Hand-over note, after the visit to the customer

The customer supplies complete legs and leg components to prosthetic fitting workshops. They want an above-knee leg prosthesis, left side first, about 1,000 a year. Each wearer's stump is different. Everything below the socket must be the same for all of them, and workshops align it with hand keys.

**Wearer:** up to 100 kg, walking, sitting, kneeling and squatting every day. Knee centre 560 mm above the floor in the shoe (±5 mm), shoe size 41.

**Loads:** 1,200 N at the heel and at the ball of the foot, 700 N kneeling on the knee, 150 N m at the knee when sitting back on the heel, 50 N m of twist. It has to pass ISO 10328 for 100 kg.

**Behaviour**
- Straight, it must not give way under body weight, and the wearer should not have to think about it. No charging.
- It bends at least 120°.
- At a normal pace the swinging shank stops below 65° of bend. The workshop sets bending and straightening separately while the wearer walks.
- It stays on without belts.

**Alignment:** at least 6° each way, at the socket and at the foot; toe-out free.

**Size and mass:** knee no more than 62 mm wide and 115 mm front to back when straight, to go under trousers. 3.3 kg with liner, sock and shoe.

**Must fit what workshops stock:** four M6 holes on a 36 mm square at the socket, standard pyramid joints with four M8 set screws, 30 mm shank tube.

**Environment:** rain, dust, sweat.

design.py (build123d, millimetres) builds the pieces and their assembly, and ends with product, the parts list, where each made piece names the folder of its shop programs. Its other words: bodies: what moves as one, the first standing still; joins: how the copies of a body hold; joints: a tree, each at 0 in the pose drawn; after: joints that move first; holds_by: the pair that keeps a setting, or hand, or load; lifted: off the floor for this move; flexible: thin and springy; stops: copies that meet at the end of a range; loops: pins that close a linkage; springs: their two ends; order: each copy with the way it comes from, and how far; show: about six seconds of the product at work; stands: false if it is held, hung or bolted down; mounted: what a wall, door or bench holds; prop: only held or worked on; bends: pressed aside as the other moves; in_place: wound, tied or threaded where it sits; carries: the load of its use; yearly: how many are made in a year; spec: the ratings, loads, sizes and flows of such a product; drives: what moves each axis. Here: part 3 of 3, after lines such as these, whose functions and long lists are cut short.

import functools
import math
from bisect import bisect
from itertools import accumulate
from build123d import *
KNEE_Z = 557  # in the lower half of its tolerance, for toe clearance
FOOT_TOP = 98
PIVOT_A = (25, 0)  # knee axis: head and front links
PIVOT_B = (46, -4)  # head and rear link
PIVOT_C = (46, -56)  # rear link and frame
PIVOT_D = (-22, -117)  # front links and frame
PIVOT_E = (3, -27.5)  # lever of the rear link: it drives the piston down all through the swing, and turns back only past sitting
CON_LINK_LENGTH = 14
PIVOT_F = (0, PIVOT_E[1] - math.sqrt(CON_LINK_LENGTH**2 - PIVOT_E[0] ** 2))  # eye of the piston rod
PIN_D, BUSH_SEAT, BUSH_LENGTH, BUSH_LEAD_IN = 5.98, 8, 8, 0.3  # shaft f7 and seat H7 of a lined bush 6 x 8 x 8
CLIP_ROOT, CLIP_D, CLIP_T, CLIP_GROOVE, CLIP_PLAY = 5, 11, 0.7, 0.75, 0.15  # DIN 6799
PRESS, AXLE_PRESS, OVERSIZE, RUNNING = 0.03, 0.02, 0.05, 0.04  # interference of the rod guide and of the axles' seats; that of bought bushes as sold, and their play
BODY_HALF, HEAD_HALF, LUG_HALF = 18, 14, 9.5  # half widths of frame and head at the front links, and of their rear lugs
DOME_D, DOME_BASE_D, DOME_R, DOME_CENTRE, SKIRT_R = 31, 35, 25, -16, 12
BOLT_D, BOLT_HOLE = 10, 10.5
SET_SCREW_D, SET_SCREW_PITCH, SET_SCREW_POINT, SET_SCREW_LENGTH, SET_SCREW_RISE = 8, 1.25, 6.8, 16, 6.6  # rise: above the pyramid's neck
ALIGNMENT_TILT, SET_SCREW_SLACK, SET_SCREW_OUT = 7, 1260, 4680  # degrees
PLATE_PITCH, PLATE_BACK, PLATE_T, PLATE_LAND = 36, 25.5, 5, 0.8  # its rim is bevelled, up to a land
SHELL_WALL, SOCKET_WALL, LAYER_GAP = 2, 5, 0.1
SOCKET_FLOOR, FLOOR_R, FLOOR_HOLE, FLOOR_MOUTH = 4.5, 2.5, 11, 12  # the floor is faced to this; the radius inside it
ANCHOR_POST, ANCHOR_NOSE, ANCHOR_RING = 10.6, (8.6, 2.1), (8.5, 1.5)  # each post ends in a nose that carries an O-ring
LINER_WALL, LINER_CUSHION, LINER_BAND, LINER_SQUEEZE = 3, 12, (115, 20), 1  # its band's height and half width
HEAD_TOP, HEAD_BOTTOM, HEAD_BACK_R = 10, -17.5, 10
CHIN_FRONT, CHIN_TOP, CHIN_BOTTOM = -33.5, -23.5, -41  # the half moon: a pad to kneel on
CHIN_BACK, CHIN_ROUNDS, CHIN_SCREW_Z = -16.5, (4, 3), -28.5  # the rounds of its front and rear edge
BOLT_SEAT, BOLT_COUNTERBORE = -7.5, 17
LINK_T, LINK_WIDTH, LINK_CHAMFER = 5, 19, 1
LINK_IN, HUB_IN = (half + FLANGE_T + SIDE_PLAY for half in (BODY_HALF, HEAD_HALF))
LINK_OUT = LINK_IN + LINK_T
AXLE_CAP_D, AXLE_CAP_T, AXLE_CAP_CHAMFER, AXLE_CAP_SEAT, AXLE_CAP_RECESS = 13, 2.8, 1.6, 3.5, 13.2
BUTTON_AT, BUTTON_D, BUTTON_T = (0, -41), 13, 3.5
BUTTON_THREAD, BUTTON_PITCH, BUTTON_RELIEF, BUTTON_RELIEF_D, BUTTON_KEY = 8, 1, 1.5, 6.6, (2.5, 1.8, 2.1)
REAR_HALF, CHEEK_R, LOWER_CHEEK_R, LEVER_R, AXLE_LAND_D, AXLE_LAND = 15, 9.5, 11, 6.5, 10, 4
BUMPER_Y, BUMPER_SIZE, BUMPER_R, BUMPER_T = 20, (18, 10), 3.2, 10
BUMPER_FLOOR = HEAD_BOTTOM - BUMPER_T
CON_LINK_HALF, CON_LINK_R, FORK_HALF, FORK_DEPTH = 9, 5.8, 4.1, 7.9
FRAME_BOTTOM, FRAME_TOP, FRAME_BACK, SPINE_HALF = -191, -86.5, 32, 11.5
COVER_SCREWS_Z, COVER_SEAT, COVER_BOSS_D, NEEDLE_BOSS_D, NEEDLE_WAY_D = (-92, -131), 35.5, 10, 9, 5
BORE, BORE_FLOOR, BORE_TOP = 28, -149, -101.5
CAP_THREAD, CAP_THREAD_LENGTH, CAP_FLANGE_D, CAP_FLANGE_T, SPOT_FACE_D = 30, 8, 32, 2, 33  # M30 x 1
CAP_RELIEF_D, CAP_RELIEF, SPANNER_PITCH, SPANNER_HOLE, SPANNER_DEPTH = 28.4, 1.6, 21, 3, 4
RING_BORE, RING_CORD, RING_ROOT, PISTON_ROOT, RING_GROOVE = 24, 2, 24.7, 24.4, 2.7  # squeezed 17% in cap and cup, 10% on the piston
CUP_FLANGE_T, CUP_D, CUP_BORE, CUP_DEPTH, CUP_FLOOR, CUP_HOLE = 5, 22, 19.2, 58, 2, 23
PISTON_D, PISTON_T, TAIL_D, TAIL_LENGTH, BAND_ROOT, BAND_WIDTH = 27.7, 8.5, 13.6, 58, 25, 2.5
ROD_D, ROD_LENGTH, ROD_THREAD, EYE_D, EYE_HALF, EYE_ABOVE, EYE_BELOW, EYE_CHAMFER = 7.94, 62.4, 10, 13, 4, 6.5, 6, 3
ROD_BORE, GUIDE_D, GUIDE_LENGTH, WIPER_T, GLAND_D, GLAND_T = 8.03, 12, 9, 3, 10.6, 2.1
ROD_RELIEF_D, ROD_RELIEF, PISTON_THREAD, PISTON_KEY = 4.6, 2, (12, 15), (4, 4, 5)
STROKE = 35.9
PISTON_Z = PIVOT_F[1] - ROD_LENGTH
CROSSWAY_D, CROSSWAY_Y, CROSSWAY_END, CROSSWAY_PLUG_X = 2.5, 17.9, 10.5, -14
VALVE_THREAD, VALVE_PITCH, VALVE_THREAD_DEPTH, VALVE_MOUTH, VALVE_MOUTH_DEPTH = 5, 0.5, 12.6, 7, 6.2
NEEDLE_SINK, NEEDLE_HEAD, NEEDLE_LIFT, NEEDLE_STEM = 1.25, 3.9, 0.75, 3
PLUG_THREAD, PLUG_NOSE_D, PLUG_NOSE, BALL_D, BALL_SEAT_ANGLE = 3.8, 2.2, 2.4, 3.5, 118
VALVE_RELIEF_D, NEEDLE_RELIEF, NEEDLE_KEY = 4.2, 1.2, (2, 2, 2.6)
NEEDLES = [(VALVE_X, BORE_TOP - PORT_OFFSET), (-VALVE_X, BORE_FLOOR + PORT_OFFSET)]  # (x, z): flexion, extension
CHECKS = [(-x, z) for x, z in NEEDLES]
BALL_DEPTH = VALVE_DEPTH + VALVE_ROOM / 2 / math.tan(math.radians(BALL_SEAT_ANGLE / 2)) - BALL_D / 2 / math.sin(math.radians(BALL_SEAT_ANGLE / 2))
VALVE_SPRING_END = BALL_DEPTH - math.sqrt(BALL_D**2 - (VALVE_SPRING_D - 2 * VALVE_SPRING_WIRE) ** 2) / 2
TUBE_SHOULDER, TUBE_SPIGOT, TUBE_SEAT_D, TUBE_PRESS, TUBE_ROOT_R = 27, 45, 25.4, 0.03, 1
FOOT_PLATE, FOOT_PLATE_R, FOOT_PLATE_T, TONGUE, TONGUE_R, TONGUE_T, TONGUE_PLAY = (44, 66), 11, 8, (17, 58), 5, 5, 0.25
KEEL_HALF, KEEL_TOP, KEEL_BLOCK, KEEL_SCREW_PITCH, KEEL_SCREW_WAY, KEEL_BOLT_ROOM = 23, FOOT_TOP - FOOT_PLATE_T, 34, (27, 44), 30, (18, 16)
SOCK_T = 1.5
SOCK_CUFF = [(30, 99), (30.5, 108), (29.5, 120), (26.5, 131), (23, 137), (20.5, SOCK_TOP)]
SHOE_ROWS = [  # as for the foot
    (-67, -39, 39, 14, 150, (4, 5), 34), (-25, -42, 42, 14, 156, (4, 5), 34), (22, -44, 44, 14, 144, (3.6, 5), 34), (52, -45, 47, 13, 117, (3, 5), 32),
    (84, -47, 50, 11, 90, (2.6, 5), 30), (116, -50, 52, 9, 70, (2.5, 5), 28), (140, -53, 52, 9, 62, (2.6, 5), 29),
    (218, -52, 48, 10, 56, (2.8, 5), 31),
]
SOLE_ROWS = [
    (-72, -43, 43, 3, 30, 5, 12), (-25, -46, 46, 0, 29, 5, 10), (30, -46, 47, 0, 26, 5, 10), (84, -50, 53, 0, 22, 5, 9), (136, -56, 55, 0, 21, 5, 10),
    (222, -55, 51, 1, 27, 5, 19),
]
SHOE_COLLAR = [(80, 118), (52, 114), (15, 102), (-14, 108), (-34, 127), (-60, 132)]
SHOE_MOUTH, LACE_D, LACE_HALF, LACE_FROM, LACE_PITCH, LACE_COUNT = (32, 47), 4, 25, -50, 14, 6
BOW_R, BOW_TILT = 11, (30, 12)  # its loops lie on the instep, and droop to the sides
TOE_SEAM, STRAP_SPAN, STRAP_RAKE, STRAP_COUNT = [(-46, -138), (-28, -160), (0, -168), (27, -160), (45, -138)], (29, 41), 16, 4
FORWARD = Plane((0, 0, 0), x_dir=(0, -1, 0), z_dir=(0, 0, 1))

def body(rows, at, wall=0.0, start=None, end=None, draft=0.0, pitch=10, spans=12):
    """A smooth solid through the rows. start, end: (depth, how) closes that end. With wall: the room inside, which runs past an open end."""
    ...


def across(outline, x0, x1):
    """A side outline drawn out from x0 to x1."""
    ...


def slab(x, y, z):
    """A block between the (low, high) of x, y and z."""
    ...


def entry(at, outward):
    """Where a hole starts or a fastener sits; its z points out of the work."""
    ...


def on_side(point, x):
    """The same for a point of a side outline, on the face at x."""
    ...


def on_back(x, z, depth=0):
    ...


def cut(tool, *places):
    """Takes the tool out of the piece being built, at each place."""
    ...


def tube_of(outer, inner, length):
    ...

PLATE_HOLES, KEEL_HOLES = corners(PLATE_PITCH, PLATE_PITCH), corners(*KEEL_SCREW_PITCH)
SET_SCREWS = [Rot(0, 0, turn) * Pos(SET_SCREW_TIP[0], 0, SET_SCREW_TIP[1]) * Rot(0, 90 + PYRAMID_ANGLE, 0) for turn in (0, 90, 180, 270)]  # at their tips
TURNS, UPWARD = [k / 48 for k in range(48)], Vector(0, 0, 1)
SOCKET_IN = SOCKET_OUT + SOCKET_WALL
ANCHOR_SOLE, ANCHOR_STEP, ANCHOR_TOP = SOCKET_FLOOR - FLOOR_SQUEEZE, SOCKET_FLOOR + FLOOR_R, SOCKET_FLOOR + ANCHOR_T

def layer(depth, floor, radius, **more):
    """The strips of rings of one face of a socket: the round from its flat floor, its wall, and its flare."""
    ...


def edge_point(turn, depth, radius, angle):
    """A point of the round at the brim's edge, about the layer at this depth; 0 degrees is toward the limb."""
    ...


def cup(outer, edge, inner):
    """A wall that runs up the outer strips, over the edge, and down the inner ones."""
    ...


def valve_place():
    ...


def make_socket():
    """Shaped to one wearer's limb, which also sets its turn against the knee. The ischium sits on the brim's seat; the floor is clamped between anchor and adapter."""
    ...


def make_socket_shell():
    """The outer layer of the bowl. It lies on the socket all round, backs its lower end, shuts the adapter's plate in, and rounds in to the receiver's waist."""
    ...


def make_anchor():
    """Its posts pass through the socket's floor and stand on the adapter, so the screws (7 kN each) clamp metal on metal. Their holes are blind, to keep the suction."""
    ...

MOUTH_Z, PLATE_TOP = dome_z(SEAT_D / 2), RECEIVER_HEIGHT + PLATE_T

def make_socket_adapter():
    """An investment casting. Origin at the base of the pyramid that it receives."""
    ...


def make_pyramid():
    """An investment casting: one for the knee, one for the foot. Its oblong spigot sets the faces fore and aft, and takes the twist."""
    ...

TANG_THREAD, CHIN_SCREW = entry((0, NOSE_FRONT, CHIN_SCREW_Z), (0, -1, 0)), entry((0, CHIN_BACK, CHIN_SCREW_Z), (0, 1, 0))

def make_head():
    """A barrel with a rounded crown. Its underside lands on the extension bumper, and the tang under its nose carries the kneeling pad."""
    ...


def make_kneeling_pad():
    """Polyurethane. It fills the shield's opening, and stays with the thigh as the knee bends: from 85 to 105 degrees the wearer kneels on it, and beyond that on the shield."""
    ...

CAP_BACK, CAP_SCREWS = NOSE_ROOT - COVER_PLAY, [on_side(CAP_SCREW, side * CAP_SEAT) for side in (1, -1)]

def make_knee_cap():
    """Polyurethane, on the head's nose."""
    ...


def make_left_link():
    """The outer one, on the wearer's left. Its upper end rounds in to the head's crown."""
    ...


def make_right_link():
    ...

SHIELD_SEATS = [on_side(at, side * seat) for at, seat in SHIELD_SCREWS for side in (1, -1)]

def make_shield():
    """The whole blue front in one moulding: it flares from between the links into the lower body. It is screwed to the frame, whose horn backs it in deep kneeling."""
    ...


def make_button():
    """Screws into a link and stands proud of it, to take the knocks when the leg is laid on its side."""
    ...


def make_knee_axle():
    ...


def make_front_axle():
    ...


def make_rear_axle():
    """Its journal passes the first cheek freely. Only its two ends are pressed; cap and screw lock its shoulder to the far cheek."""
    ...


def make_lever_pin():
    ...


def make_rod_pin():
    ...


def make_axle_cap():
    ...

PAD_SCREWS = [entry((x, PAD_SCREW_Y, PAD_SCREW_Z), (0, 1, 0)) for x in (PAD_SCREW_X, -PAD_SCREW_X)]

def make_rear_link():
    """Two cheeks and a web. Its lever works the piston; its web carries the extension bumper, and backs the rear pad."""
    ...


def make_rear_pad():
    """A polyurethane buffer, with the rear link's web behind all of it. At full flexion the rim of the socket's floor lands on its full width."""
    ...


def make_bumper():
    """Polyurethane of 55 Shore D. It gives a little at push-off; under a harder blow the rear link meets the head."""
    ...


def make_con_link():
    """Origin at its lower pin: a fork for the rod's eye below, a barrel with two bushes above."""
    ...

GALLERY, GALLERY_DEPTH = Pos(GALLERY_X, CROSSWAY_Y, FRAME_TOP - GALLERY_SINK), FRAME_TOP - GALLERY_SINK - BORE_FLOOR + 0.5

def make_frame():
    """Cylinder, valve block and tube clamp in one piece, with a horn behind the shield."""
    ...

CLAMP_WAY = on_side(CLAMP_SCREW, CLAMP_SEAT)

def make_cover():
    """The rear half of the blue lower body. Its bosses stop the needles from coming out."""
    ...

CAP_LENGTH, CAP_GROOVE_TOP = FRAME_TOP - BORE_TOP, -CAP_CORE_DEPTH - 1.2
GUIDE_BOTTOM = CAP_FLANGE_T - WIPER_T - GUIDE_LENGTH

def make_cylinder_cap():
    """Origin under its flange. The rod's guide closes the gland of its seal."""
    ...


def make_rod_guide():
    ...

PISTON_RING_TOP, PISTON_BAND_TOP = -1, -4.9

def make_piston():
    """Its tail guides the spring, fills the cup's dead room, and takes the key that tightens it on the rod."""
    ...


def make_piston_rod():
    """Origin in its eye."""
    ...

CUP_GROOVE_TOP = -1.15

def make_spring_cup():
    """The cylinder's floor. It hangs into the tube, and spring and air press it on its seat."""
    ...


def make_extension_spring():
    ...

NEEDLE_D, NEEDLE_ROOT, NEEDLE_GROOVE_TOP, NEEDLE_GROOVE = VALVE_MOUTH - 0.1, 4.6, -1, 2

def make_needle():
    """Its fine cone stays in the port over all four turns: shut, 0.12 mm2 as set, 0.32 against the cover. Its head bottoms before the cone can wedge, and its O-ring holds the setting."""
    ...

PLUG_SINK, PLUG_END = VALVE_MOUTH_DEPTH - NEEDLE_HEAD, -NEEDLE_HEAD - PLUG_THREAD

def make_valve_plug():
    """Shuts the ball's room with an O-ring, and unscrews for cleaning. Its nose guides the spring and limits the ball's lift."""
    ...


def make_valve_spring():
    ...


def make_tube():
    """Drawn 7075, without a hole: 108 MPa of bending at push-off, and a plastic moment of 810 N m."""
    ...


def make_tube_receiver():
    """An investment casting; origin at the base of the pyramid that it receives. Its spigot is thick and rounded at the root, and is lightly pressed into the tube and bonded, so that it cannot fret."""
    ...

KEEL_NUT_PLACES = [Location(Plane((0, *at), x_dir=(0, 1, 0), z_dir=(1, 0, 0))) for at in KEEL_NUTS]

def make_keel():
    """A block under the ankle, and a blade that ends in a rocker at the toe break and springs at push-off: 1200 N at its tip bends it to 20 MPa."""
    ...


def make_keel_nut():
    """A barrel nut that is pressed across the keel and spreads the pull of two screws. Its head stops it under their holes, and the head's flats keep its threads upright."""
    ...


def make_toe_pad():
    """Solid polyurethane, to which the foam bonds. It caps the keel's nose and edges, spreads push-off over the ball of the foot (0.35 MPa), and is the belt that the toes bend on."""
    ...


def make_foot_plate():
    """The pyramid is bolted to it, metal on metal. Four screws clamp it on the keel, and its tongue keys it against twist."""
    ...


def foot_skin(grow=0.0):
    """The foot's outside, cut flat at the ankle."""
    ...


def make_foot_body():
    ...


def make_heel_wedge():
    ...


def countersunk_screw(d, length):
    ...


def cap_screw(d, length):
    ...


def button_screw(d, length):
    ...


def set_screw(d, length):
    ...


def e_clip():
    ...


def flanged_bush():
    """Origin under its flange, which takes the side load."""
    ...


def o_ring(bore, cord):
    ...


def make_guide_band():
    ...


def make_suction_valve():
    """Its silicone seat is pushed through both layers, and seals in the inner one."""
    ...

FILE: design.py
def make_liner():
    """Rolls onto the limb, lies on the socket's wall and lines its brim. Its end is a cushion on the anchor, and its band presses on the wall above the valve."""
    (band_z, band_half), outside = LINER_BAND, SOCKET_IN + LAYER_GAP
    outer = layer(outside, ANCHOR_TOP + LAYER_GAP, FLOOR_R, dent=lambda z: -LINER_SQUEEZE * max(1 - ((z - band_z) / band_half) ** 2, 0) ** 2)
    edge = [[edge_point(turn, outside + LINER_WALL / 2, LINER_WALL / 2, angle) for turn in TURNS] for angle in range(180, -1, -30)]
    with BuildPart() as liner:
        add(cup(outer, [edge], layer(outside + LINER_WALL, ANCHOR_TOP + LINER_CUSHION, LINER_CUSHION)))
    return liner.part


def sock_cuff(wall):
    with BuildPart() as cuff:
        with BuildSketch(Plane.XZ):
            with BuildLine():
                side = Spline(*[(r - wall, z + wall / 3) for r, z in SOCK_CUFF])
                Polyline(side @ 1, (0, (side @ 1).Y), (0, FOOT_TOP + 0.5 - wall), ((side @ 0).X, FOOT_TOP + 0.5 - wall), side @ 0)
            make_face()
        revolve(axis=Axis.Z)
    return cuff.part


def make_sock():
    with BuildPart() as sock:
        add(foot_skin(SOCK_T))
        add(sock_cuff(0))
        cut(foot_skin(0.05))
        cut(sock_cuff(SOCK_T))
    return sock.part


def make_shoe():
    with BuildSketch() as collar:
        with BuildLine():
            edge = Spline(*SHOE_COLLAR)
            Polyline(edge @ 1, (SHOE_COLLAR[-1][0], 170), (SHOE_COLLAR[0][0], 170), edge @ 0)
        make_face()
    upper = body(SHOE_ROWS, FORWARD, start=(30, "dome"), end=(56, "dome"))

    def on_upper(x, y, lift):
        return max((point for point, _ in upper.find_intersection_points(Axis((x, y, 0), (0, 0, 1)))), key=lambda point: point.Z) + Vector(0, 0, lift)

    with BuildPart() as shoe:
        add(upper)
        add(body(SOLE_ROWS, FORWARD, start=(34, "dome"), end=(58, "dome")))
        cut(across(collar.sketch, -60, 60))
        cut(foot_skin(SOCK_T + 0.05))
        with BuildSketch(Plane((0, 6, FOOT_TOP - 6))):
            Ellipse(*SHOE_MOUTH)
        extrude(amount=60, mode=Mode.SUBTRACT)
        for k in range(LACE_COUNT):
            y, slant = LACE_FROM - k * LACE_PITCH, 4 * (-1) ** k
            lace = Edge.make_three_point_arc(on_upper(-LACE_HALF, y + slant, -LACE_D * 0.7), on_upper(0, y, 2.6), on_upper(LACE_HALF + 3, y - slant, -LACE_D * 0.7))
            add(Solid.sweep(Face(Wire.make_circle(LACE_D / 2, Plane(lace @ 0, z_dir=lace % 0))), lace))
        knot = on_upper(0, LACE_FROM, LACE_D)
        with Locations(*(Pos(knot) * Rot(BOW_TILT[0], way * BOW_TILT[1], 0) * Pos(way * (BOW_R + 1), 0, 0) for way in (1, -1))):
            Torus(BOW_R, LACE_D / 2)
        with Locations(knot):
            Sphere(LACE_D)
        # The welt of the toe cap, and the straps that run down from the laces
        seams = [[on_upper(x, y, -2.5 if abs(x) > 40 else -0.2) for x, y in TOE_SEAM]]
        for way, k in [(way, k) for way in (1, -1) for k in range(STRAP_COUNT)]:
            y, (inner, outer) = LACE_FROM - (k + LACE_COUNT - STRAP_COUNT) * LACE_PITCH, STRAP_SPAN
            seams.append([on_upper(1.5 + way * (inner + (outer - inner) * t), y + STRAP_RAKE * t, lift) for t, lift in ((0, -2.6), (0.3, -0.2), (0.7, -0.2), (1, -4))])
        for seam in map(Edge.make_spline, seams):
            add(Solid.sweep(Face(Wire.make_circle(1.5, Plane(seam @ 0, z_dir=seam % 0))), seam))
        cut(slab((-70, 70), (-2, 2), (-1, 3.5)), *[Pos(0, y) for y in range(-160, 50, 25)])
    return shoe.part


# ---------------------------------------------------------------- assembly
KNEE = Pos(0, 0, KNEE_Z)
KNEE_PYRAMID = KNEE * Pos(0, 0, HEAD_TOP)
FOOT_PYRAMID = Pos(0, 0, FOOT_TOP)
SOCKET = KNEE_PYRAMID * Pos(0, 0, PLATE_TOP)
FRAME_CAP = KNEE * Pos(0, 0, FRAME_TOP)
PISTON = KNEE * Pos(0, 0, PISTON_Z)
CUP = KNEE * Pos(0, 0, BORE_FLOOR)
PIVOT_FACES = [(pivot, side * half) for pivot, half in ((PIVOT_A, HEAD_HALF), (PIVOT_B, LUG_HALF), (PIVOT_C, LUG_HALF), (PIVOT_D, BODY_HALF)) for side in (1, -1)]
LINK_ENDS = [*(on_side(pivot, side * (inner + AXLE_CAP_SEAT + AXLE_CAP_T)) for pivot, inner in ((PIVOT_A, HUB_IN), (PIVOT_D, LINK_IN)) for side in (1, -1)),
             *(on_side(pivot, -REAR_HALF - AXLE_CAP_T) for pivot in (PIVOT_B, PIVOT_C))]
PIN_CLIPS = [Location(Plane((half + CLIP_PLAY, *pivot), x_dir=(0, 1, 0), z_dir=(1, 0, 0))) for pivot, half in ((PIVOT_E, REAR_HALF), (PIVOT_F, CON_LINK_HALF))]
ALIGNMENT_SCREWS = [base * tip * Pos(0, 0, SET_SCREW_LENGTH) for base in (KNEE_PYRAMID, FOOT_PYRAMID) for tip in SET_SCREWS]
DOWNWARD = Rot(180, 0, 0)

if __name__ == "__main__":
    pyramid, rear_axle, axle_cap = make_pyramid(), make_rear_axle(), make_axle_cap()
    button, needle, valve_plug, valve_spring, keel_nut = make_button(), make_needle(), make_valve_plug(), make_valve_spring(), make_keel_nut()
    bearing, bush = flanged_bush(), tube_of(BUSH_SEAT + OVERSIZE, PIN_D + RUNNING, BUSH_LENGTH)
    large_ring, needle_ring, anchor_ring, ball = o_ring(RING_BORE, RING_CORD), o_ring(4.5, 1.5), o_ring(*ANCHOR_RING), Solid.make_sphere(BALL_D / 2)
    plate_screw, axle_screw, trim_screw, cover_screw = countersunk_screw(6, 20), countersunk_screw(4, 10), countersunk_screw(3, 12), button_screw(3, 8)
    keel_screw, crossway_plug, clip = countersunk_screw(6, 35), set_screw(3, 4), e_clip()
    alignment_screw = set_screw(SET_SCREW_D, SET_SCREW_LENGTH)
    assembly = Compound(children=[
        SOCKET * make_socket(),  # Socket-1
        SOCKET * make_socket_shell(),  # Socket shell-1
        SOCKET * make_anchor(),  # Anchor-1
        *[SOCKET * Pos(*at, ANCHOR_NOSE[1] / 2) * anchor_ring for at in PLATE_HOLES],  # Anchor seal
        SOCKET * valve_place() * make_suction_valve(),  # Suction valve-1
        SOCKET * make_liner(),  # Liner-1
        KNEE_PYRAMID * make_socket_adapter(),  # Socket adapter-1
        *[SOCKET * Pos(*at, -PLATE_T) * DOWNWARD * plate_screw for at in PLATE_HOLES],  # Plate screw
        *[place * alignment_screw for place in ALIGNMENT_SCREWS],  # Alignment screw
        *[place * pyramid for place in (KNEE_PYRAMID, FOOT_PYRAMID)],  # Pyramid
        KNEE * make_head(),  # Head-1
        KNEE * Pos(0, 0, BOLT_SEAT) * DOWNWARD * cap_screw(BOLT_D, 35),  # Pyramid bolt-1
        KNEE * make_knee_cap(),  # Knee cap-1
        *[KNEE * place * trim_screw for place in CAP_SCREWS],  # Trim screw
        *[KNEE * on_side(*face) * bearing for face in PIVOT_FACES],  # Pivot bearing
        KNEE * on_side(PIVOT_A, 0) * make_knee_axle(),  # Knee axle-1
        KNEE * on_side(PIVOT_D, 0) * make_front_axle(),  # Front axle-1
        KNEE * make_left_link(),  # Left link-1
        KNEE * make_right_link(),  # Right link-1
        *[KNEE * end * axle_cap for end in LINK_ENDS],  # Axle cap
        *[KNEE * end * axle_screw for end in LINK_ENDS],  # Axle screw
        KNEE * make_shield(),  # Shield-1
        *[KNEE * place * trim_screw for place in SHIELD_SEATS],  # Trim screw
        *[KNEE * on_side(BUTTON_AT, side * LINK_OUT) * button for side in (1, -1)],  # Shield button
        KNEE * make_rear_link(),  # Rear link-1
        *[KNEE * entry((0, *pivot), (-1, 0, 0)) * rear_axle for pivot in (PIVOT_B, PIVOT_C)],  # Rear axle
        KNEE * make_rear_pad(),  # Rear pad-1
        *[KNEE * place * trim_screw for place in PAD_SCREWS],  # Trim screw
        KNEE * make_kneeling_pad(),  # Kneeling pad-1
        KNEE * CHIN_SCREW * trim_screw,  # Trim screw-9
        KNEE * Pos(0, BUMPER_Y, BUMPER_FLOOR) * make_bumper(),  # Bumper-1
        KNEE * on_side(PIVOT_E, 0) * make_lever_pin(),  # Lever pin-1
        KNEE * Pos(0, *PIVOT_F) * Rot(-math.degrees(math.asin(PIVOT_E[0] / CON_LINK_LENGTH)), 0, 0) * make_con_link(),  # Connecting link-1
        KNEE * on_side(PIVOT_F, 0) * make_rod_pin(),  # Rod pin-1
        *[KNEE * place * clip for place in PIN_CLIPS],  # Pin clip
        *[KNEE * on_side(*face) * Pos(0, 0, -BUSH_LENGTH) * bush for face in ((PIVOT_E, CON_LINK_HALF), (PIVOT_E, -CON_LINK_HALF), (PIVOT_F, EYE_HALF))],  # Bush
        KNEE * Pos(0, *PIVOT_F) * make_piston_rod(),  # Piston rod-1
        PISTON * make_piston(),  # Piston-1
        PISTON * Pos(0, 0, PISTON_BAND_TOP - BAND_WIDTH - 0.05) * make_guide_band(),  # Guide band-1
        *[place * Pos(0, 0, top - RING_GROOVE / 2) * large_ring for place, top in ((PISTON, PISTON_RING_TOP), (FRAME_CAP, CAP_GROOVE_TOP), (CUP, CUP_GROOVE_TOP))],  # Cylinder seal
        FRAME_CAP * make_cylinder_cap(),  # Cylinder cap-1
        FRAME_CAP * Pos(0, 0, GUIDE_BOTTOM - GLAND_T / 2) * o_ring(7.7, 1.5),  # Rod seal-1
        FRAME_CAP * Pos(0, 0, GUIDE_BOTTOM) * make_rod_guide(),  # Rod guide-1
        FRAME_CAP * Pos(0, 0, CAP_FLANGE_T - WIPER_T) * tube_of(GUIDE_D + OVERSIZE, ROD_D, WIPER_T),  # Wiper-1
        CUP * make_spring_cup(),  # Spring cup-1
        CUP * Pos(0, 0, -CUP_DEPTH) * make_extension_spring(),  # Extension spring-1
        KNEE * make_frame(),  # Frame-1
        *[KNEE * on_back(*at, NEEDLE_SINK) * needle for at in NEEDLES],  # Needle
        *[KNEE * on_back(*at, NEEDLE_SINK - NEEDLE_GROOVE_TOP + NEEDLE_GROOVE / 2) * needle_ring for at in NEEDLES],  # Needle seal
        *[KNEE * on_back(*at, PLUG_SINK) * valve_plug for at in CHECKS],  # Valve plug
        *[KNEE * on_back(*at, PLUG_SINK - NEEDLE_GROOVE_TOP + NEEDLE_GROOVE / 2) * needle_ring for at in CHECKS],  # Needle seal
        *[KNEE * on_back(*at, BALL_DEPTH) * ball for at in CHECKS],  # Valve ball
        *[KNEE * on_back(*at, VALVE_SPRING_END) * valve_spring for at in CHECKS],  # Valve spring
        *[KNEE * on_side((CROSSWAY_Y, z), CROSSWAY_PLUG_X) * crossway_plug for _, z in NEEDLES],  # Crossway plug
        KNEE * GALLERY * set_screw(4, 5),  # Gallery plug-1
        KNEE * make_cover(),  # Frame cover-1
        *[KNEE * on_back(0, z, FRAME_BACK - COVER_SEAT) * cover_screw for z in COVER_SCREWS_Z],  # Cover screw
        KNEE * CLAMP_WAY * cap_screw(5, 20),  # Clamp screw-1
        FOOT_PYRAMID * Pos(0, 0, TUBE_SHOULDER) * make_tube(),  # Tube-1
        FOOT_PYRAMID * make_tube_receiver(),  # Tube receiver-1
        Location() * make_keel(),  # Keel-1
        *[place * keel_nut for place in KEEL_NUT_PLACES],  # Keel nut
        Location() * make_toe_pad(),  # Toe pad-1
        Location() * make_foot_plate(),  # Foot plate-1
        *[Pos(*at, FOOT_TOP) * keel_screw for at in KEEL_HOLES],  # Keel screw
        Pos(0, 0, KEEL_TOP - TONGUE_T) * DOWNWARD * cap_screw(BOLT_D, 30),  # Foot bolt-1
        Location() * make_foot_body(),  # Foot body-1
        Location() * make_heel_wedge(),  # Heel wedge-1
        Location() * make_sock(),  # Sock-1
        Location() * make_shoe(),  # Shoe-1
    ])


def in_knee(point, x=0):
    return [x, point[0], KNEE_Z + point[1]]


def copies(name, *numbers):
    return [f"{name}-{n}" for n in numbers]


def made(name, material, finish, **more):
    return {name: {"folder": name.lower().replace(" ", "_"), "material": material, "finish": finish, **more}}


def thread(male, d, pitch, place, z0, z1):
    return {"male": male, "d": d, "pitch": pitch, "from": list((place * Pos(0, 0, z0)).position), "to": list((place * Pos(0, 0, z1)).position)}


def outward(place):
    return list(Plane(place).z_dir)


def put(names, way, travel=30, **more):
    return {"put": [names] if isinstance(names, str) else names, "from": way, "travel": travel, **more}


def both_sides(name, left, right, travel=20):
    return [put(f"{name}-{left}", X, travel), put(f"{name}-{right}", MINUS_X, travel)]


def screw_turns(k, tilt):
    """The degrees by which a receiver's k-th set screw backs out (goes in, if negative) to bear on its face again, when the receiver is tilted by (about x, about y) on the dome."""
    face = Plane(SET_SCREWS[k])
    point = Plane(Pos(0, 0, DOME_CENTRE) * Rot(*tilt, 0) * Pos(0, 0, -DOME_CENTRE) * SET_SCREWS[k])
    square = face.z_dir.dot(point.z_dir)
    gap = (point.origin - face.origin).dot(face.z_dir) - SET_SCREW_POINT / 2 * math.sqrt(max(1 - square**2, 0))
    return math.ceil(-gap / square / SET_SCREW_PITCH * 360 - 1e-6)


def set_screw_joint(k):
    """It goes furthest in when its receiver is tilted fully toward it, with the other three slack."""
    upper, (axis, way) = k < 4, TOWARD_SCREW[k % 4]
    group = SET_SCREW_NAMES[:4] if upper else SET_SCREW_NAMES[4:]
    name, place = SET_SCREW_NAMES[k], ALIGNMENT_SCREWS[k]
    tilted = {f"upper alignment.{axis}": way * ALIGNMENT_TILT} if upper else {f"ankle alignment.{axis}": -way * ALIGNMENT_TILT}
    return {"name": name, "type": "screw", "on": "socket" if upper else "pylon", "moves": name, "at": list(place.position), "axis": outward(place), "pitch": SET_SCREW_PITCH,
            "range": [screw_turns(0, (0, ALIGNMENT_TILT)), SET_SCREW_OUT if upper else SET_SCREW_SLACK], "comes_out": upper,
            "after": {**{other: SET_SCREW_SLACK for other in group if other != name}, **tilted}}


X, MINUS_X, BACK, FRONT, UP, DOWN = [1, 0, 0], [-1, 0, 0], [0, 1, 0], [0, -1, 0], [0, 0, 1], [0, 0, -1]
BLUE, BRIGHT, HERE = "#1c2050 plastic", "aluminium", Location()
ALLOY, HARDENED = "aluminium 7075-T6", "stainless steel 420"
TEMPERED = "stainless steel 420"
KNEE_RANGE = 136.5  # between head and front links; the shank has then turned 141

NEEDLE_NAMES, NEEDLE_RANGE = ["flexion needle", "extension needle"], [-360 * NEEDLE_LIFT / VALVE_PITCH, 360 * NEEDLE_SINK / VALVE_PITCH]
SET_SCREW_NAMES = [f"{joint} {side} screw" for joint in ("upper", "ankle") for side in ("outer", "rear", "inner", "front")]
TOWARD_SCREW = [("tilt", 1), ("lean", 1), ("tilt", -1), ("lean", -1)]
TILTS = {"tilt": [-ALIGNMENT_TILT, ALIGNMENT_TILT], "lean": [-ALIGNMENT_TILT, ALIGNMENT_TILT], "turn": [-3, 3]}  # the turn is only play while the screws are slack: tightening squares the pyramid up

product = {
    "name": "Above-knee leg prosthesis with a four-bar pneumatic knee",
    "yearly": 1000,
    "pieces": {
        **made("Socket", "PP", "#3d4230 plastic"),
        **made("Socket shell", "PP", "#3d4230 plastic"),
        **made("Anchor", ALLOY, BRIGHT),
        **made("Socket adapter", TEMPERED, "stainless steel"),
        **made("Pyramid", TEMPERED, "stainless steel"),
        **made("Head", ALLOY, BRIGHT),
        **made("Knee cap", "TPU", BLUE),
        **made("Kneeling pad", "TPU", "#b4c4d2 plastic"),
        **made("Left link", ALLOY, BRIGHT, threads=[thread(False, BUTTON_THREAD, BUTTON_PITCH, on_side(BUTTON_AT, LINK_OUT), 0, -LINK_T)]),
        **made("Right link", ALLOY, BRIGHT, threads=[thread(False, BUTTON_THREAD, BUTTON_PITCH, on_side(BUTTON_AT, -LINK_OUT), 0, -LINK_T)]),
        **made("Shield", "PA6-GF30", BLUE),
        **made("Shield button", ALLOY, "#191b36 anodised aluminium", threads=[thread(True, BUTTON_THREAD, BUTTON_PITCH, HERE, -BUTTON_RELIEF, -LINK_T)]),
        **made("Knee axle", TEMPERED, "stainless steel"),
        **made("Front axle", TEMPERED, "stainless steel"),
        **made("Rear axle", TEMPERED, "stainless steel"),
        **made("Lever pin", HARDENED, "stainless steel"),
        **made("Rod pin", HARDENED, "stainless steel"),
        **made("Axle cap", "stainless steel 303", "stainless steel"),
        **made("Rear link", ALLOY, BRIGHT),
        **made("Rear pad", "TPU", BLUE),
        **made("Bumper", "TPU", "black rubber"),
        **made("Connecting link", ALLOY, BRIGHT),
        **made("Frame", ALLOY, BRIGHT, threads=[thread(False, CAP_THREAD, 1, Pos(0, 0, FRAME_TOP), 0, -CAP_THREAD_LENGTH),
                                                *[thread(False, VALVE_THREAD, VALVE_PITCH, on_back(*at), -VALVE_MOUTH_DEPTH, -VALVE_THREAD_DEPTH) for at in NEEDLES + CHECKS]]),
        **made("Frame cover", "PA6-GF30", BLUE),
        **made("Cylinder cap", "aluminium 6061-T6", BRIGHT, threads=[thread(True, CAP_THREAD, 1, HERE, -CAP_RELIEF, -7)]),
        **made("Rod guide", "phosphor bronze", "bronze"),
        **made("Piston rod", "alloy steel 42CrMo4", "chrome", threads=[thread(True, 6, 1, HERE, -ROD_LENGTH - ROD_RELIEF, -ROD_LENGTH - ROD_THREAD)]),
        **made("Piston", "aluminium 6061-T6", BRIGHT, threads=[thread(False, 6, 1, HERE, 0, -PISTON_THREAD[0])]),
        **made("Spring cup", "aluminium 6061-T6", BRIGHT),
        **made("Extension spring", "stainless steel 304", "stainless steel"),
        **made("Needle", "stainless steel 303", "stainless steel", threads=[thread(True, VALVE_THREAD, VALVE_PITCH, HERE, -NEEDLE_HEAD - NEEDLE_RELIEF, -10.4)]),
        **made("Valve plug", "stainless steel 303", "stainless steel", threads=[thread(True, VALVE_THREAD, VALVE_PITCH, HERE, -NEEDLE_HEAD - NEEDLE_RELIEF, PLUG_END)]),
        **made("Valve spring", "stainless steel 304", "stainless steel"),
        **made("Tube", ALLOY, BRIGHT),
        **made("Tube receiver", TEMPERED, "stainless steel"),
        **made("Keel", "acetal (POM)", "white plastic"),
        **made("Keel nut", ALLOY, BRIGHT),
        **made("Toe pad", "TPU", "#e8dcc0 plastic"),
        **made("Foot plate", ALLOY, BRIGHT),
        **made("Foot body", "foam", "#d2a07c foam"),
        **made("Heel wedge", "foam", "#e8dcc0 foam"),
        "Plate screw": {"bought": "ISO10642 M6x20"},
        "Alignment screw": {"bought": "ISO4026 M8x16"},
        "Pyramid bolt": {"bought": "ISO4762 M10x35"},
        "Trim screw": {"bought": "ISO10642 M3x12"},
        "Axle screw": {"bought": "ISO10642 M4x10"},
        "Cover screw": {"bought": "ISO7380 M3x8"},
        "Clamp screw": {"bought": "ISO4762 M5x20"},
        "Foot bolt": {"bought": "ISO4762 M10x30"},
        "Keel screw": {"bought": "ISO10642 M6x35"},
        "Crossway plug": {"bought": "ISO4026 M3x4"},
        "Gallery plug": {"bought": "ISO4026 M4x5"},
        "Pin clip": {"bought": "DIN6799 5"},
        "Valve ball": {"bought": "BALL 3.5", "material": "stainless steel 420"},
        "Cylinder seal": {"bought": "ORING 24x2"},
        "Anchor seal": {"bought": "ORING 8.5x1.5"},
        "Rod seal": {"bought": "ORING 7.7x1.5"},
        "Needle seal": {"bought": "ORING 4.5x1.5"},
        "Pivot bearing": {"bought": "flanged PTFE-lined plain bush 10 x 12 x 9, flange 18 x 1", "material": "phosphor bronze", "finish": "bronze", "grams": 3.5},
        "Bush": {"bought": "PTFE-lined plain bush 6 x 8 x 8", "material": "phosphor bronze", "finish": "bronze", "grams": 1.3},
        "Guide band": {"bought": "split PTFE piston guide band 28 x 25 x 2.5", "material": "PTFE", "finish": "brown plastic", "grams": 0.7, "flexible": True},
        "Wiper": {"bought": "sealing ring G 8 x 12 x 3, as a rod wiper", "material": "rubber NBR", "finish": "black rubber", "grams": 0.3},
        "Suction valve": {"bought": "push-in one-way suction valve for sockets, 20 mm, with release button", "material": "silicone", "finish": "black silicone", "grams": 5},
        "Liner": {"bought": "silicone liner with sealing band, transfemoral size 40", "material": "silicone", "finish": "#a9adb0 silicone", "grams": 420},
        "Sock": {"bought": "ankle sock, size 41", "material": "fabric", "finish": "#c9d0ee fabric", "grams": 20, "prop": True},
        "Shoe": {"bought": "left running shoe, size 41", "material": "fabric", "finish": "#17171a fabric", "grams": 300, "prop": True},
    },
    "bodies": {
        "head": ["Head-1", "Pyramid-1", "Pyramid bolt-1", "Knee cap-1", "Kneeling pad-1", *copies("Trim screw", 1, 2, 9), *copies("Pivot bearing", 1, 2, 3, 4)],
        "socket": ["Socket-1", "Socket shell-1", "Anchor-1", "Suction valve-1", "Liner-1", "Socket adapter-1", *copies("Plate screw", 1, 2, 3, 4), *copies("Anchor seal", 1, 2, 3, 4)],
        "front links": ["Left link-1", "Right link-1", "Knee axle-1", "Front axle-1", *copies("Axle cap", 1, 2, 3, 4), *copies("Axle screw", 1, 2, 3, 4), *copies("Shield button", 1, 2)],
        "rear link": ["Rear link-1", "Rear pad-1", "Bumper-1", "Lever pin-1", "Pin clip-1", *copies("Rear axle", 1, 2), *copies("Axle cap", 5, 6), *copies("Axle screw", 5, 6),
                      *copies("Trim screw", 7, 8)],
        "connecting link": ["Connecting link-1", "Rod pin-1", "Pin clip-2", *copies("Bush", 1, 2)],
        "piston": ["Piston rod-1", "Piston-1", "Guide band-1", "Cylinder seal-1", "Bush-3"],
        "frame": ["Frame-1", "Shield-1", "Frame cover-1", "Clamp screw-1", "Cylinder cap-1", "Rod seal-1", "Rod guide-1", "Wiper-1", "Spring cup-1", "Extension spring-1", *copies("Cylinder seal", 2, 3),
                  *copies("Pivot bearing", 5, 6, 7, 8), *copies("Valve plug", 1, 2), *copies("Needle seal", 3, 4), *copies("Valve ball", 1, 2), *copies("Valve spring", 1, 2),
                  *copies("Crossway plug", 1, 2), "Gallery plug-1", *copies("Cover screw", 1, 2), *copies("Trim screw", 3, 4, 5, 6)],
        "flexion needle": ["Needle-1", "Needle seal-1"],
        "extension needle": ["Needle-2", "Needle seal-2"],
        "pylon": ["Tube-1", "Tube receiver-1"],
        "foot": ["Keel-1", "Toe pad-1", "Pyramid-2", "Foot plate-1", "Foot bolt-1", *copies("Keel nut", 1, 2), *copies("Keel screw", 1, 2, 3, 4), "Foot body-1", "Heel wedge-1", "Sock-1", "Shoe-1"],
        **{name: [f"Alignment screw-{k + 1}"] for k, name in enumerate(SET_SCREW_NAMES)},
    },
    # Threads take a medium thread locker, but for the needles and their plugs; the gallery's plugs take sealant, and the tube's spigot a retaining compound. None is listed as a join
    "joins": [
        ["Socket shell-1", "Socket-1", "weld"],  # a hot-air seam with PP rod, all round the shell's upper edge
        ["Anchor-1", "Socket-1", "press"], ["Suction valve-1", "Socket-1", "press"],
        ["Liner-1", "Socket-1", "press"],  # held by suction under its band, and let go by the valve's button
        *[[bearing, "Head-1", "press"] for bearing in copies("Pivot bearing", 1, 2, 3, 4)],
        *[[bearing, "Frame-1", "press"] for bearing in copies("Pivot bearing", 5, 6, 7, 8)],
        *[[axle, link, "press"] for axle in ("Knee axle-1", "Front axle-1") for link in ("Left link-1", "Right link-1")],
        *[[axle, "Rear link-1", "press"] for axle in copies("Rear axle", 1, 2)],
        *[[inner, "Connecting link-1", "press"] for inner in copies("Bush", 1, 2)],
        ["Bush-3", "Piston rod-1", "press"], ["Bumper-1", "Rear link-1", "press"], ["Rod guide-1", "Cylinder cap-1", "press"], ["Wiper-1", "Cylinder cap-1", "press"],
        ["Tube receiver-1", "Tube-1", "press"],
        *[[inner, "Keel-1", "press"] for inner in (*copies("Keel nut", 1, 2), "Toe pad-1")],
        ["Foot body-1", "Keel-1", "overmould"], ["Foot body-1", "Toe pad-1", "overmould"], ["Heel wedge-1", "Foot body-1", "glue"],
    ],
    "joints": [
        # A tilt is set by backing one screw out and driving its opposite in; the four pull the receiver's seat onto the dome
        {"name": "upper alignment", "type": "ball", "on": "head", "moves": "socket", "at": in_knee((0, HEAD_TOP + DOME_CENTRE)), "axis": UP, "range": TILTS,
         "after": {name: SET_SCREW_SLACK for name in SET_SCREW_NAMES[:4]}, "holds_by": ["Alignment screw-1", "Pyramid-1"]},
        # Body weight holds it straight while the load line passes ahead of the links' instant centre; the spring brings it home, and lets it stay bent in sitting
        {"name": "knee", "type": "hinge", "on": "head", "moves": "front links", "at": in_knee(PIVOT_A), "axis": X, "range": [0, KNEE_RANGE], "holds_by": "load", "lifted": True},
        {"name": "front pivot", "type": "hinge", "on": "front links", "moves": "frame", "at": in_knee(PIVOT_D), "axis": X},
        {"name": "rear pivot", "type": "hinge", "on": "frame", "moves": "rear link", "at": in_knee(PIVOT_C), "axis": X},
        {"name": "lever pin", "type": "hinge", "on": "rear link", "moves": "connecting link", "at": in_knee(PIVOT_E), "axis": X},
        {"name": "piston", "type": "slide", "on": "frame", "moves": "piston", "at": in_knee((0, PISTON_Z)), "axis": DOWN, "range": [0, STROKE]},
        *[{"name": name, "type": "screw", "on": "frame", "moves": name, "at": in_knee((FRAME_BACK, z), x), "axis": BACK, "pitch": VALVE_PITCH,
           "range": NEEDLE_RANGE, "holds_by": [f"Needle seal-{k + 1}", "Frame-1"]} for k, (name, (x, z)) in enumerate(zip(NEEDLE_NAMES, NEEDLES))],
        {"name": "toe-out", "type": "hinge", "on": "frame", "moves": "pylon", "at": in_knee((0, FRAME_BOTTOM)), "axis": UP, "holds_by": ["Frame-1", "Tube-1"]},
        {"name": "ankle alignment", "type": "ball", "on": "pylon", "moves": "foot", "at": [0, 0, FOOT_TOP + DOME_CENTRE], "axis": UP, "range": TILTS,
         "after": {name: SET_SCREW_SLACK for name in SET_SCREW_NAMES[4:]}, "holds_by": ["Alignment screw-5", "Pyramid-2"], "lifted": True},
        *[set_screw_joint(k) for k in range(len(SET_SCREW_NAMES))],
    ],
    # Passive: the wearer's hip swings the leg, so it has no motor, supply, sensor or cable
    "drives": [],
    "loops": [
        {"between": ["rear link", "head"], "at": in_knee(PIVOT_B), "axis": X},
        {"between": ["connecting link", "piston"], "at": in_knee(PIVOT_F), "axis": X},
    ],
    "stops": [
        {"joint": "knee", "at": 0, "between": ["Head-1", "Bumper-1"]},
        {"joint": "knee", "at": KNEE_RANGE, "between": ["Rear pad-1", "Socket shell-1"]},
    ],
    "bends": [["Sock-1", "Tube-1"]],  # the tube pushes the cuff aside at full tilt
    "springs": [{"copy": "Extension spring-1", "from": ["frame", in_knee((0, BORE_FLOOR - CUP_DEPTH))], "to": ["piston", in_knee((0, PISTON_Z - PISTON_T))]}],
    "order": [
        {"put": ["Frame-1"]},
        *both_sides("Pivot bearing", 5, 6), *both_sides("Pivot bearing", 7, 8),
        put(copies("Crossway plug", 1, 2), MINUS_X), put("Gallery plug-1", UP, 60),
        put(copies("Valve ball", 1, 2), BACK), put(copies("Valve spring", 1, 2), BACK),
        *[step for k in (1, 2) for step in ({"group": f"plug {k}", "steps": [{"put": [f"Valve plug-{k}"]}, put(f"Needle seal-{k + 2}", FRONT, 15)]}, put(f"@plug {k}", BACK))],
        *[step for k in (1, 2) for step in ({"group": f"needle {k}", "steps": [{"put": [f"Needle-{k}"]}, put(f"Needle seal-{k}", FRONT, 15)]}, put(f"@needle {k}", BACK))],
        {"group": "floor", "steps": [{"put": ["Spring cup-1"]}, put("Cylinder seal-3", UP, 10)]},
        put("@floor", UP, 160), put("Extension spring-1", UP, 160),
        {"group": "piston", "steps": [
            {"put": ["Cylinder cap-1"]}, put("Rod seal-1", UP), put("Rod guide-1", UP), put("Wiper-1", UP), put("Cylinder seal-2", DOWN, 10), put("Piston rod-1", UP, 40), put("Bush-3", X),
            put("Piston-1", DOWN), put("Cylinder seal-1", DOWN, 65), put("Guide band-1", DOWN, 65)]},
        put("@piston", UP, 130),
        {"group": "connecting link", "steps": [{"put": ["Connecting link-1"]}, *both_sides("Bush", 1, 2)]},
        put("@connecting link", UP), put("Rod pin-1", MINUS_X), put("Pin clip-2", FRONT, 15),
        {"group": "rear link", "steps": [{"put": ["Rear link-1"]}, put("Bumper-1", UP), put("Rear pad-1", BACK), put(copies("Trim screw", 7, 8), BACK)]},
        put("@rear link", UP, 40), put("Rear axle-2", X, 40), put("Axle cap-6", MINUS_X), put("Axle screw-6", MINUS_X), put("Lever pin-1", MINUS_X, 40), put("Pin clip-1", FRONT, 15),
        {"group": "head", "steps": [
            {"put": ["Head-1"]}, *both_sides("Pivot bearing", 1, 2), *both_sides("Pivot bearing", 3, 4), put("Pyramid-1", UP), put("Pyramid bolt-1", DOWN, 50),
            put("Kneeling pad-1", DOWN), put("Trim screw-9", BACK), put("Knee cap-1", FRONT), *both_sides("Trim screw", 1, 2)]},
        put("@head", UP, 50), put("Rear axle-1", X, 40), put("Axle cap-5", MINUS_X), put("Axle screw-5", MINUS_X),
        put(["Knee axle-1", "Front axle-1"], X, 50),
        put("Left link-1", X), put("Right link-1", MINUS_X),
        *both_sides("Axle cap", 1, 2), *both_sides("Axle cap", 3, 4), *both_sides("Axle screw", 1, 2), *both_sides("Axle screw", 3, 4),
        *both_sides("Shield button", 1, 2),
        put("Shield-1", FRONT, 50), *both_sides("Trim screw", 3, 4), *both_sides("Trim screw", 5, 6),
        put("Frame cover-1", BACK, 70), put(copies("Cover screw", 1, 2), BACK),
        {"group": "pylon", "steps": [{"put": ["Tube-1"]}, put("Tube receiver-1", DOWN, 55)]},
        put("@pylon", DOWN, 50), put("Clamp screw-1", X, 40),
        {"group": "foot", "steps": [
            {"put": ["Keel-1"]}, put(copies("Keel nut", 1, 2), X, 60), put("Toe pad-1", FRONT, 40), put("Foot body-1", DOWN, 100),  # foamed round the keel in its mould
            put("Heel wedge-1", DOWN),
            {"group": "ankle", "steps": [{"put": ["Foot plate-1"]}, put("Pyramid-2", UP), put("Foot bolt-1", DOWN, 40)]},
            put("@ankle", UP), put(copies("Keel screw", 1, 2, 3, 4), UP, 60)]},
        put("@foot", DOWN, 40),
        *[put(f"Alignment screw-{k + 1}", outward(ALIGNMENT_SCREWS[k]), 20) for k in range(4, 8)],
        {"group": "socket", "steps": [
            {"put": ["Socket-1"]}, put("Anchor-1", UP, 300), put(copies("Anchor seal", 1, 2, 3, 4), DOWN, 10), put("Socket adapter-1", DOWN), put(copies("Plate screw", 1, 2, 3, 4), DOWN, 40),
            put("Socket shell-1", DOWN, 250), put("Suction valve-1", outward(valve_place()))]},
        put("@socket", UP, 40),
        *[put(f"Alignment screw-{k + 1}", outward(ALIGNMENT_SCREWS[k]), 20) for k in range(4)],
        put("Liner-1", UP, 300),
        {"put": ["Sock-1"], "in_place": "opened"}, {"put": ["Shoe-1"], "in_place": "tied"},  # both are stretched open and pulled on
    ],
    "show": [
        *2 * [{"move": {"knee": 75}, "seconds": 0.5}, {"move": {"knee": 0}, "seconds": 0.5}],
        {"move": {"knee": 95}, "seconds": 0.7}, {"move": {"knee": KNEE_RANGE}, "seconds": 0.7}, {"move": {"knee": 0}, "seconds": 1},
        {"move": dict.fromkeys(SET_SCREW_NAMES, SET_SCREW_SLACK), "seconds": 0.3},
        {"move": {"upper alignment.lean": 6, "ankle alignment.lean": 3, "toe-out": 15}, "seconds": 0.6},
        {"move": {name: screw_turns(k % 4, (-6 if k < 4 else 3, 0)) for k, name in enumerate(SET_SCREW_NAMES)}, "seconds": 0.5},
        {"move": dict.fromkeys(SET_SCREW_NAMES, SET_SCREW_SLACK), "seconds": 0.4},
        {"move": {"upper alignment.lean": 0, "ankle alignment.lean": 0, "toe-out": 0}, "seconds": 0.6},
        {"move": dict.fromkeys(SET_SCREW_NAMES, 0), "seconds": 0.3},
    ],
    "carries": [{"on": ["Keel-1"], "newtons": 1000, "way": UP}],  # the floor pushes on it through shoe and foam
    "stands": False,
    "mounted": ["Socket-1"],
    "spec": {
        "grams": 3300,
        "loads": [  # a wearer of 100 kg at heel strike, in roll-over, at push-off along the line of ISO 10328, kneeling, and sitting back on the heel; that standard's twist; the air's peak with both needles shut
            {"on": "Keel-1", "newtons": 1200, "way": UP, "at": [0, 20, 54]}, {"on": "Keel-1", "newtons": 1200, "way": UP, "at": [0, -100, 27.5]},
            {"on": "Keel-1", "newtons": 1200, "way": [0, 0.11, 0.99], "at": [0, -133, 28.2]},
            {"on": "Kneeling pad-1", "newtons": 700, "way": UP, "at": in_knee(((CHIN_FRONT + CHIN_BACK) / 2, CHIN_BOTTOM))},
            {"on": "Shield-1", "newtons": 700, "way": BACK, "at": in_knee((-36.5, -50))}, {"joint": "knee", "newton_metres": 150}, {"joint": "toe-out", "newton_metres": 50}, {"in": "Frame-1", "bar": 30}],
        "flows": [{"of": "air", "bar": 30, "in": in_knee((BORE / 2 - 0.5, start[1]), start[0]), "out": in_knee((BORE / 2 - 0.5, end[1]), end[0]),
                   "open": dict.fromkeys(NEEDLE_NAMES, 0), "shut": {name: NEEDLE_RANGE[0]}} for name, start, end in zip(NEEDLE_NAMES, NEEDLES[::-1], NEEDLES)],
    },
}
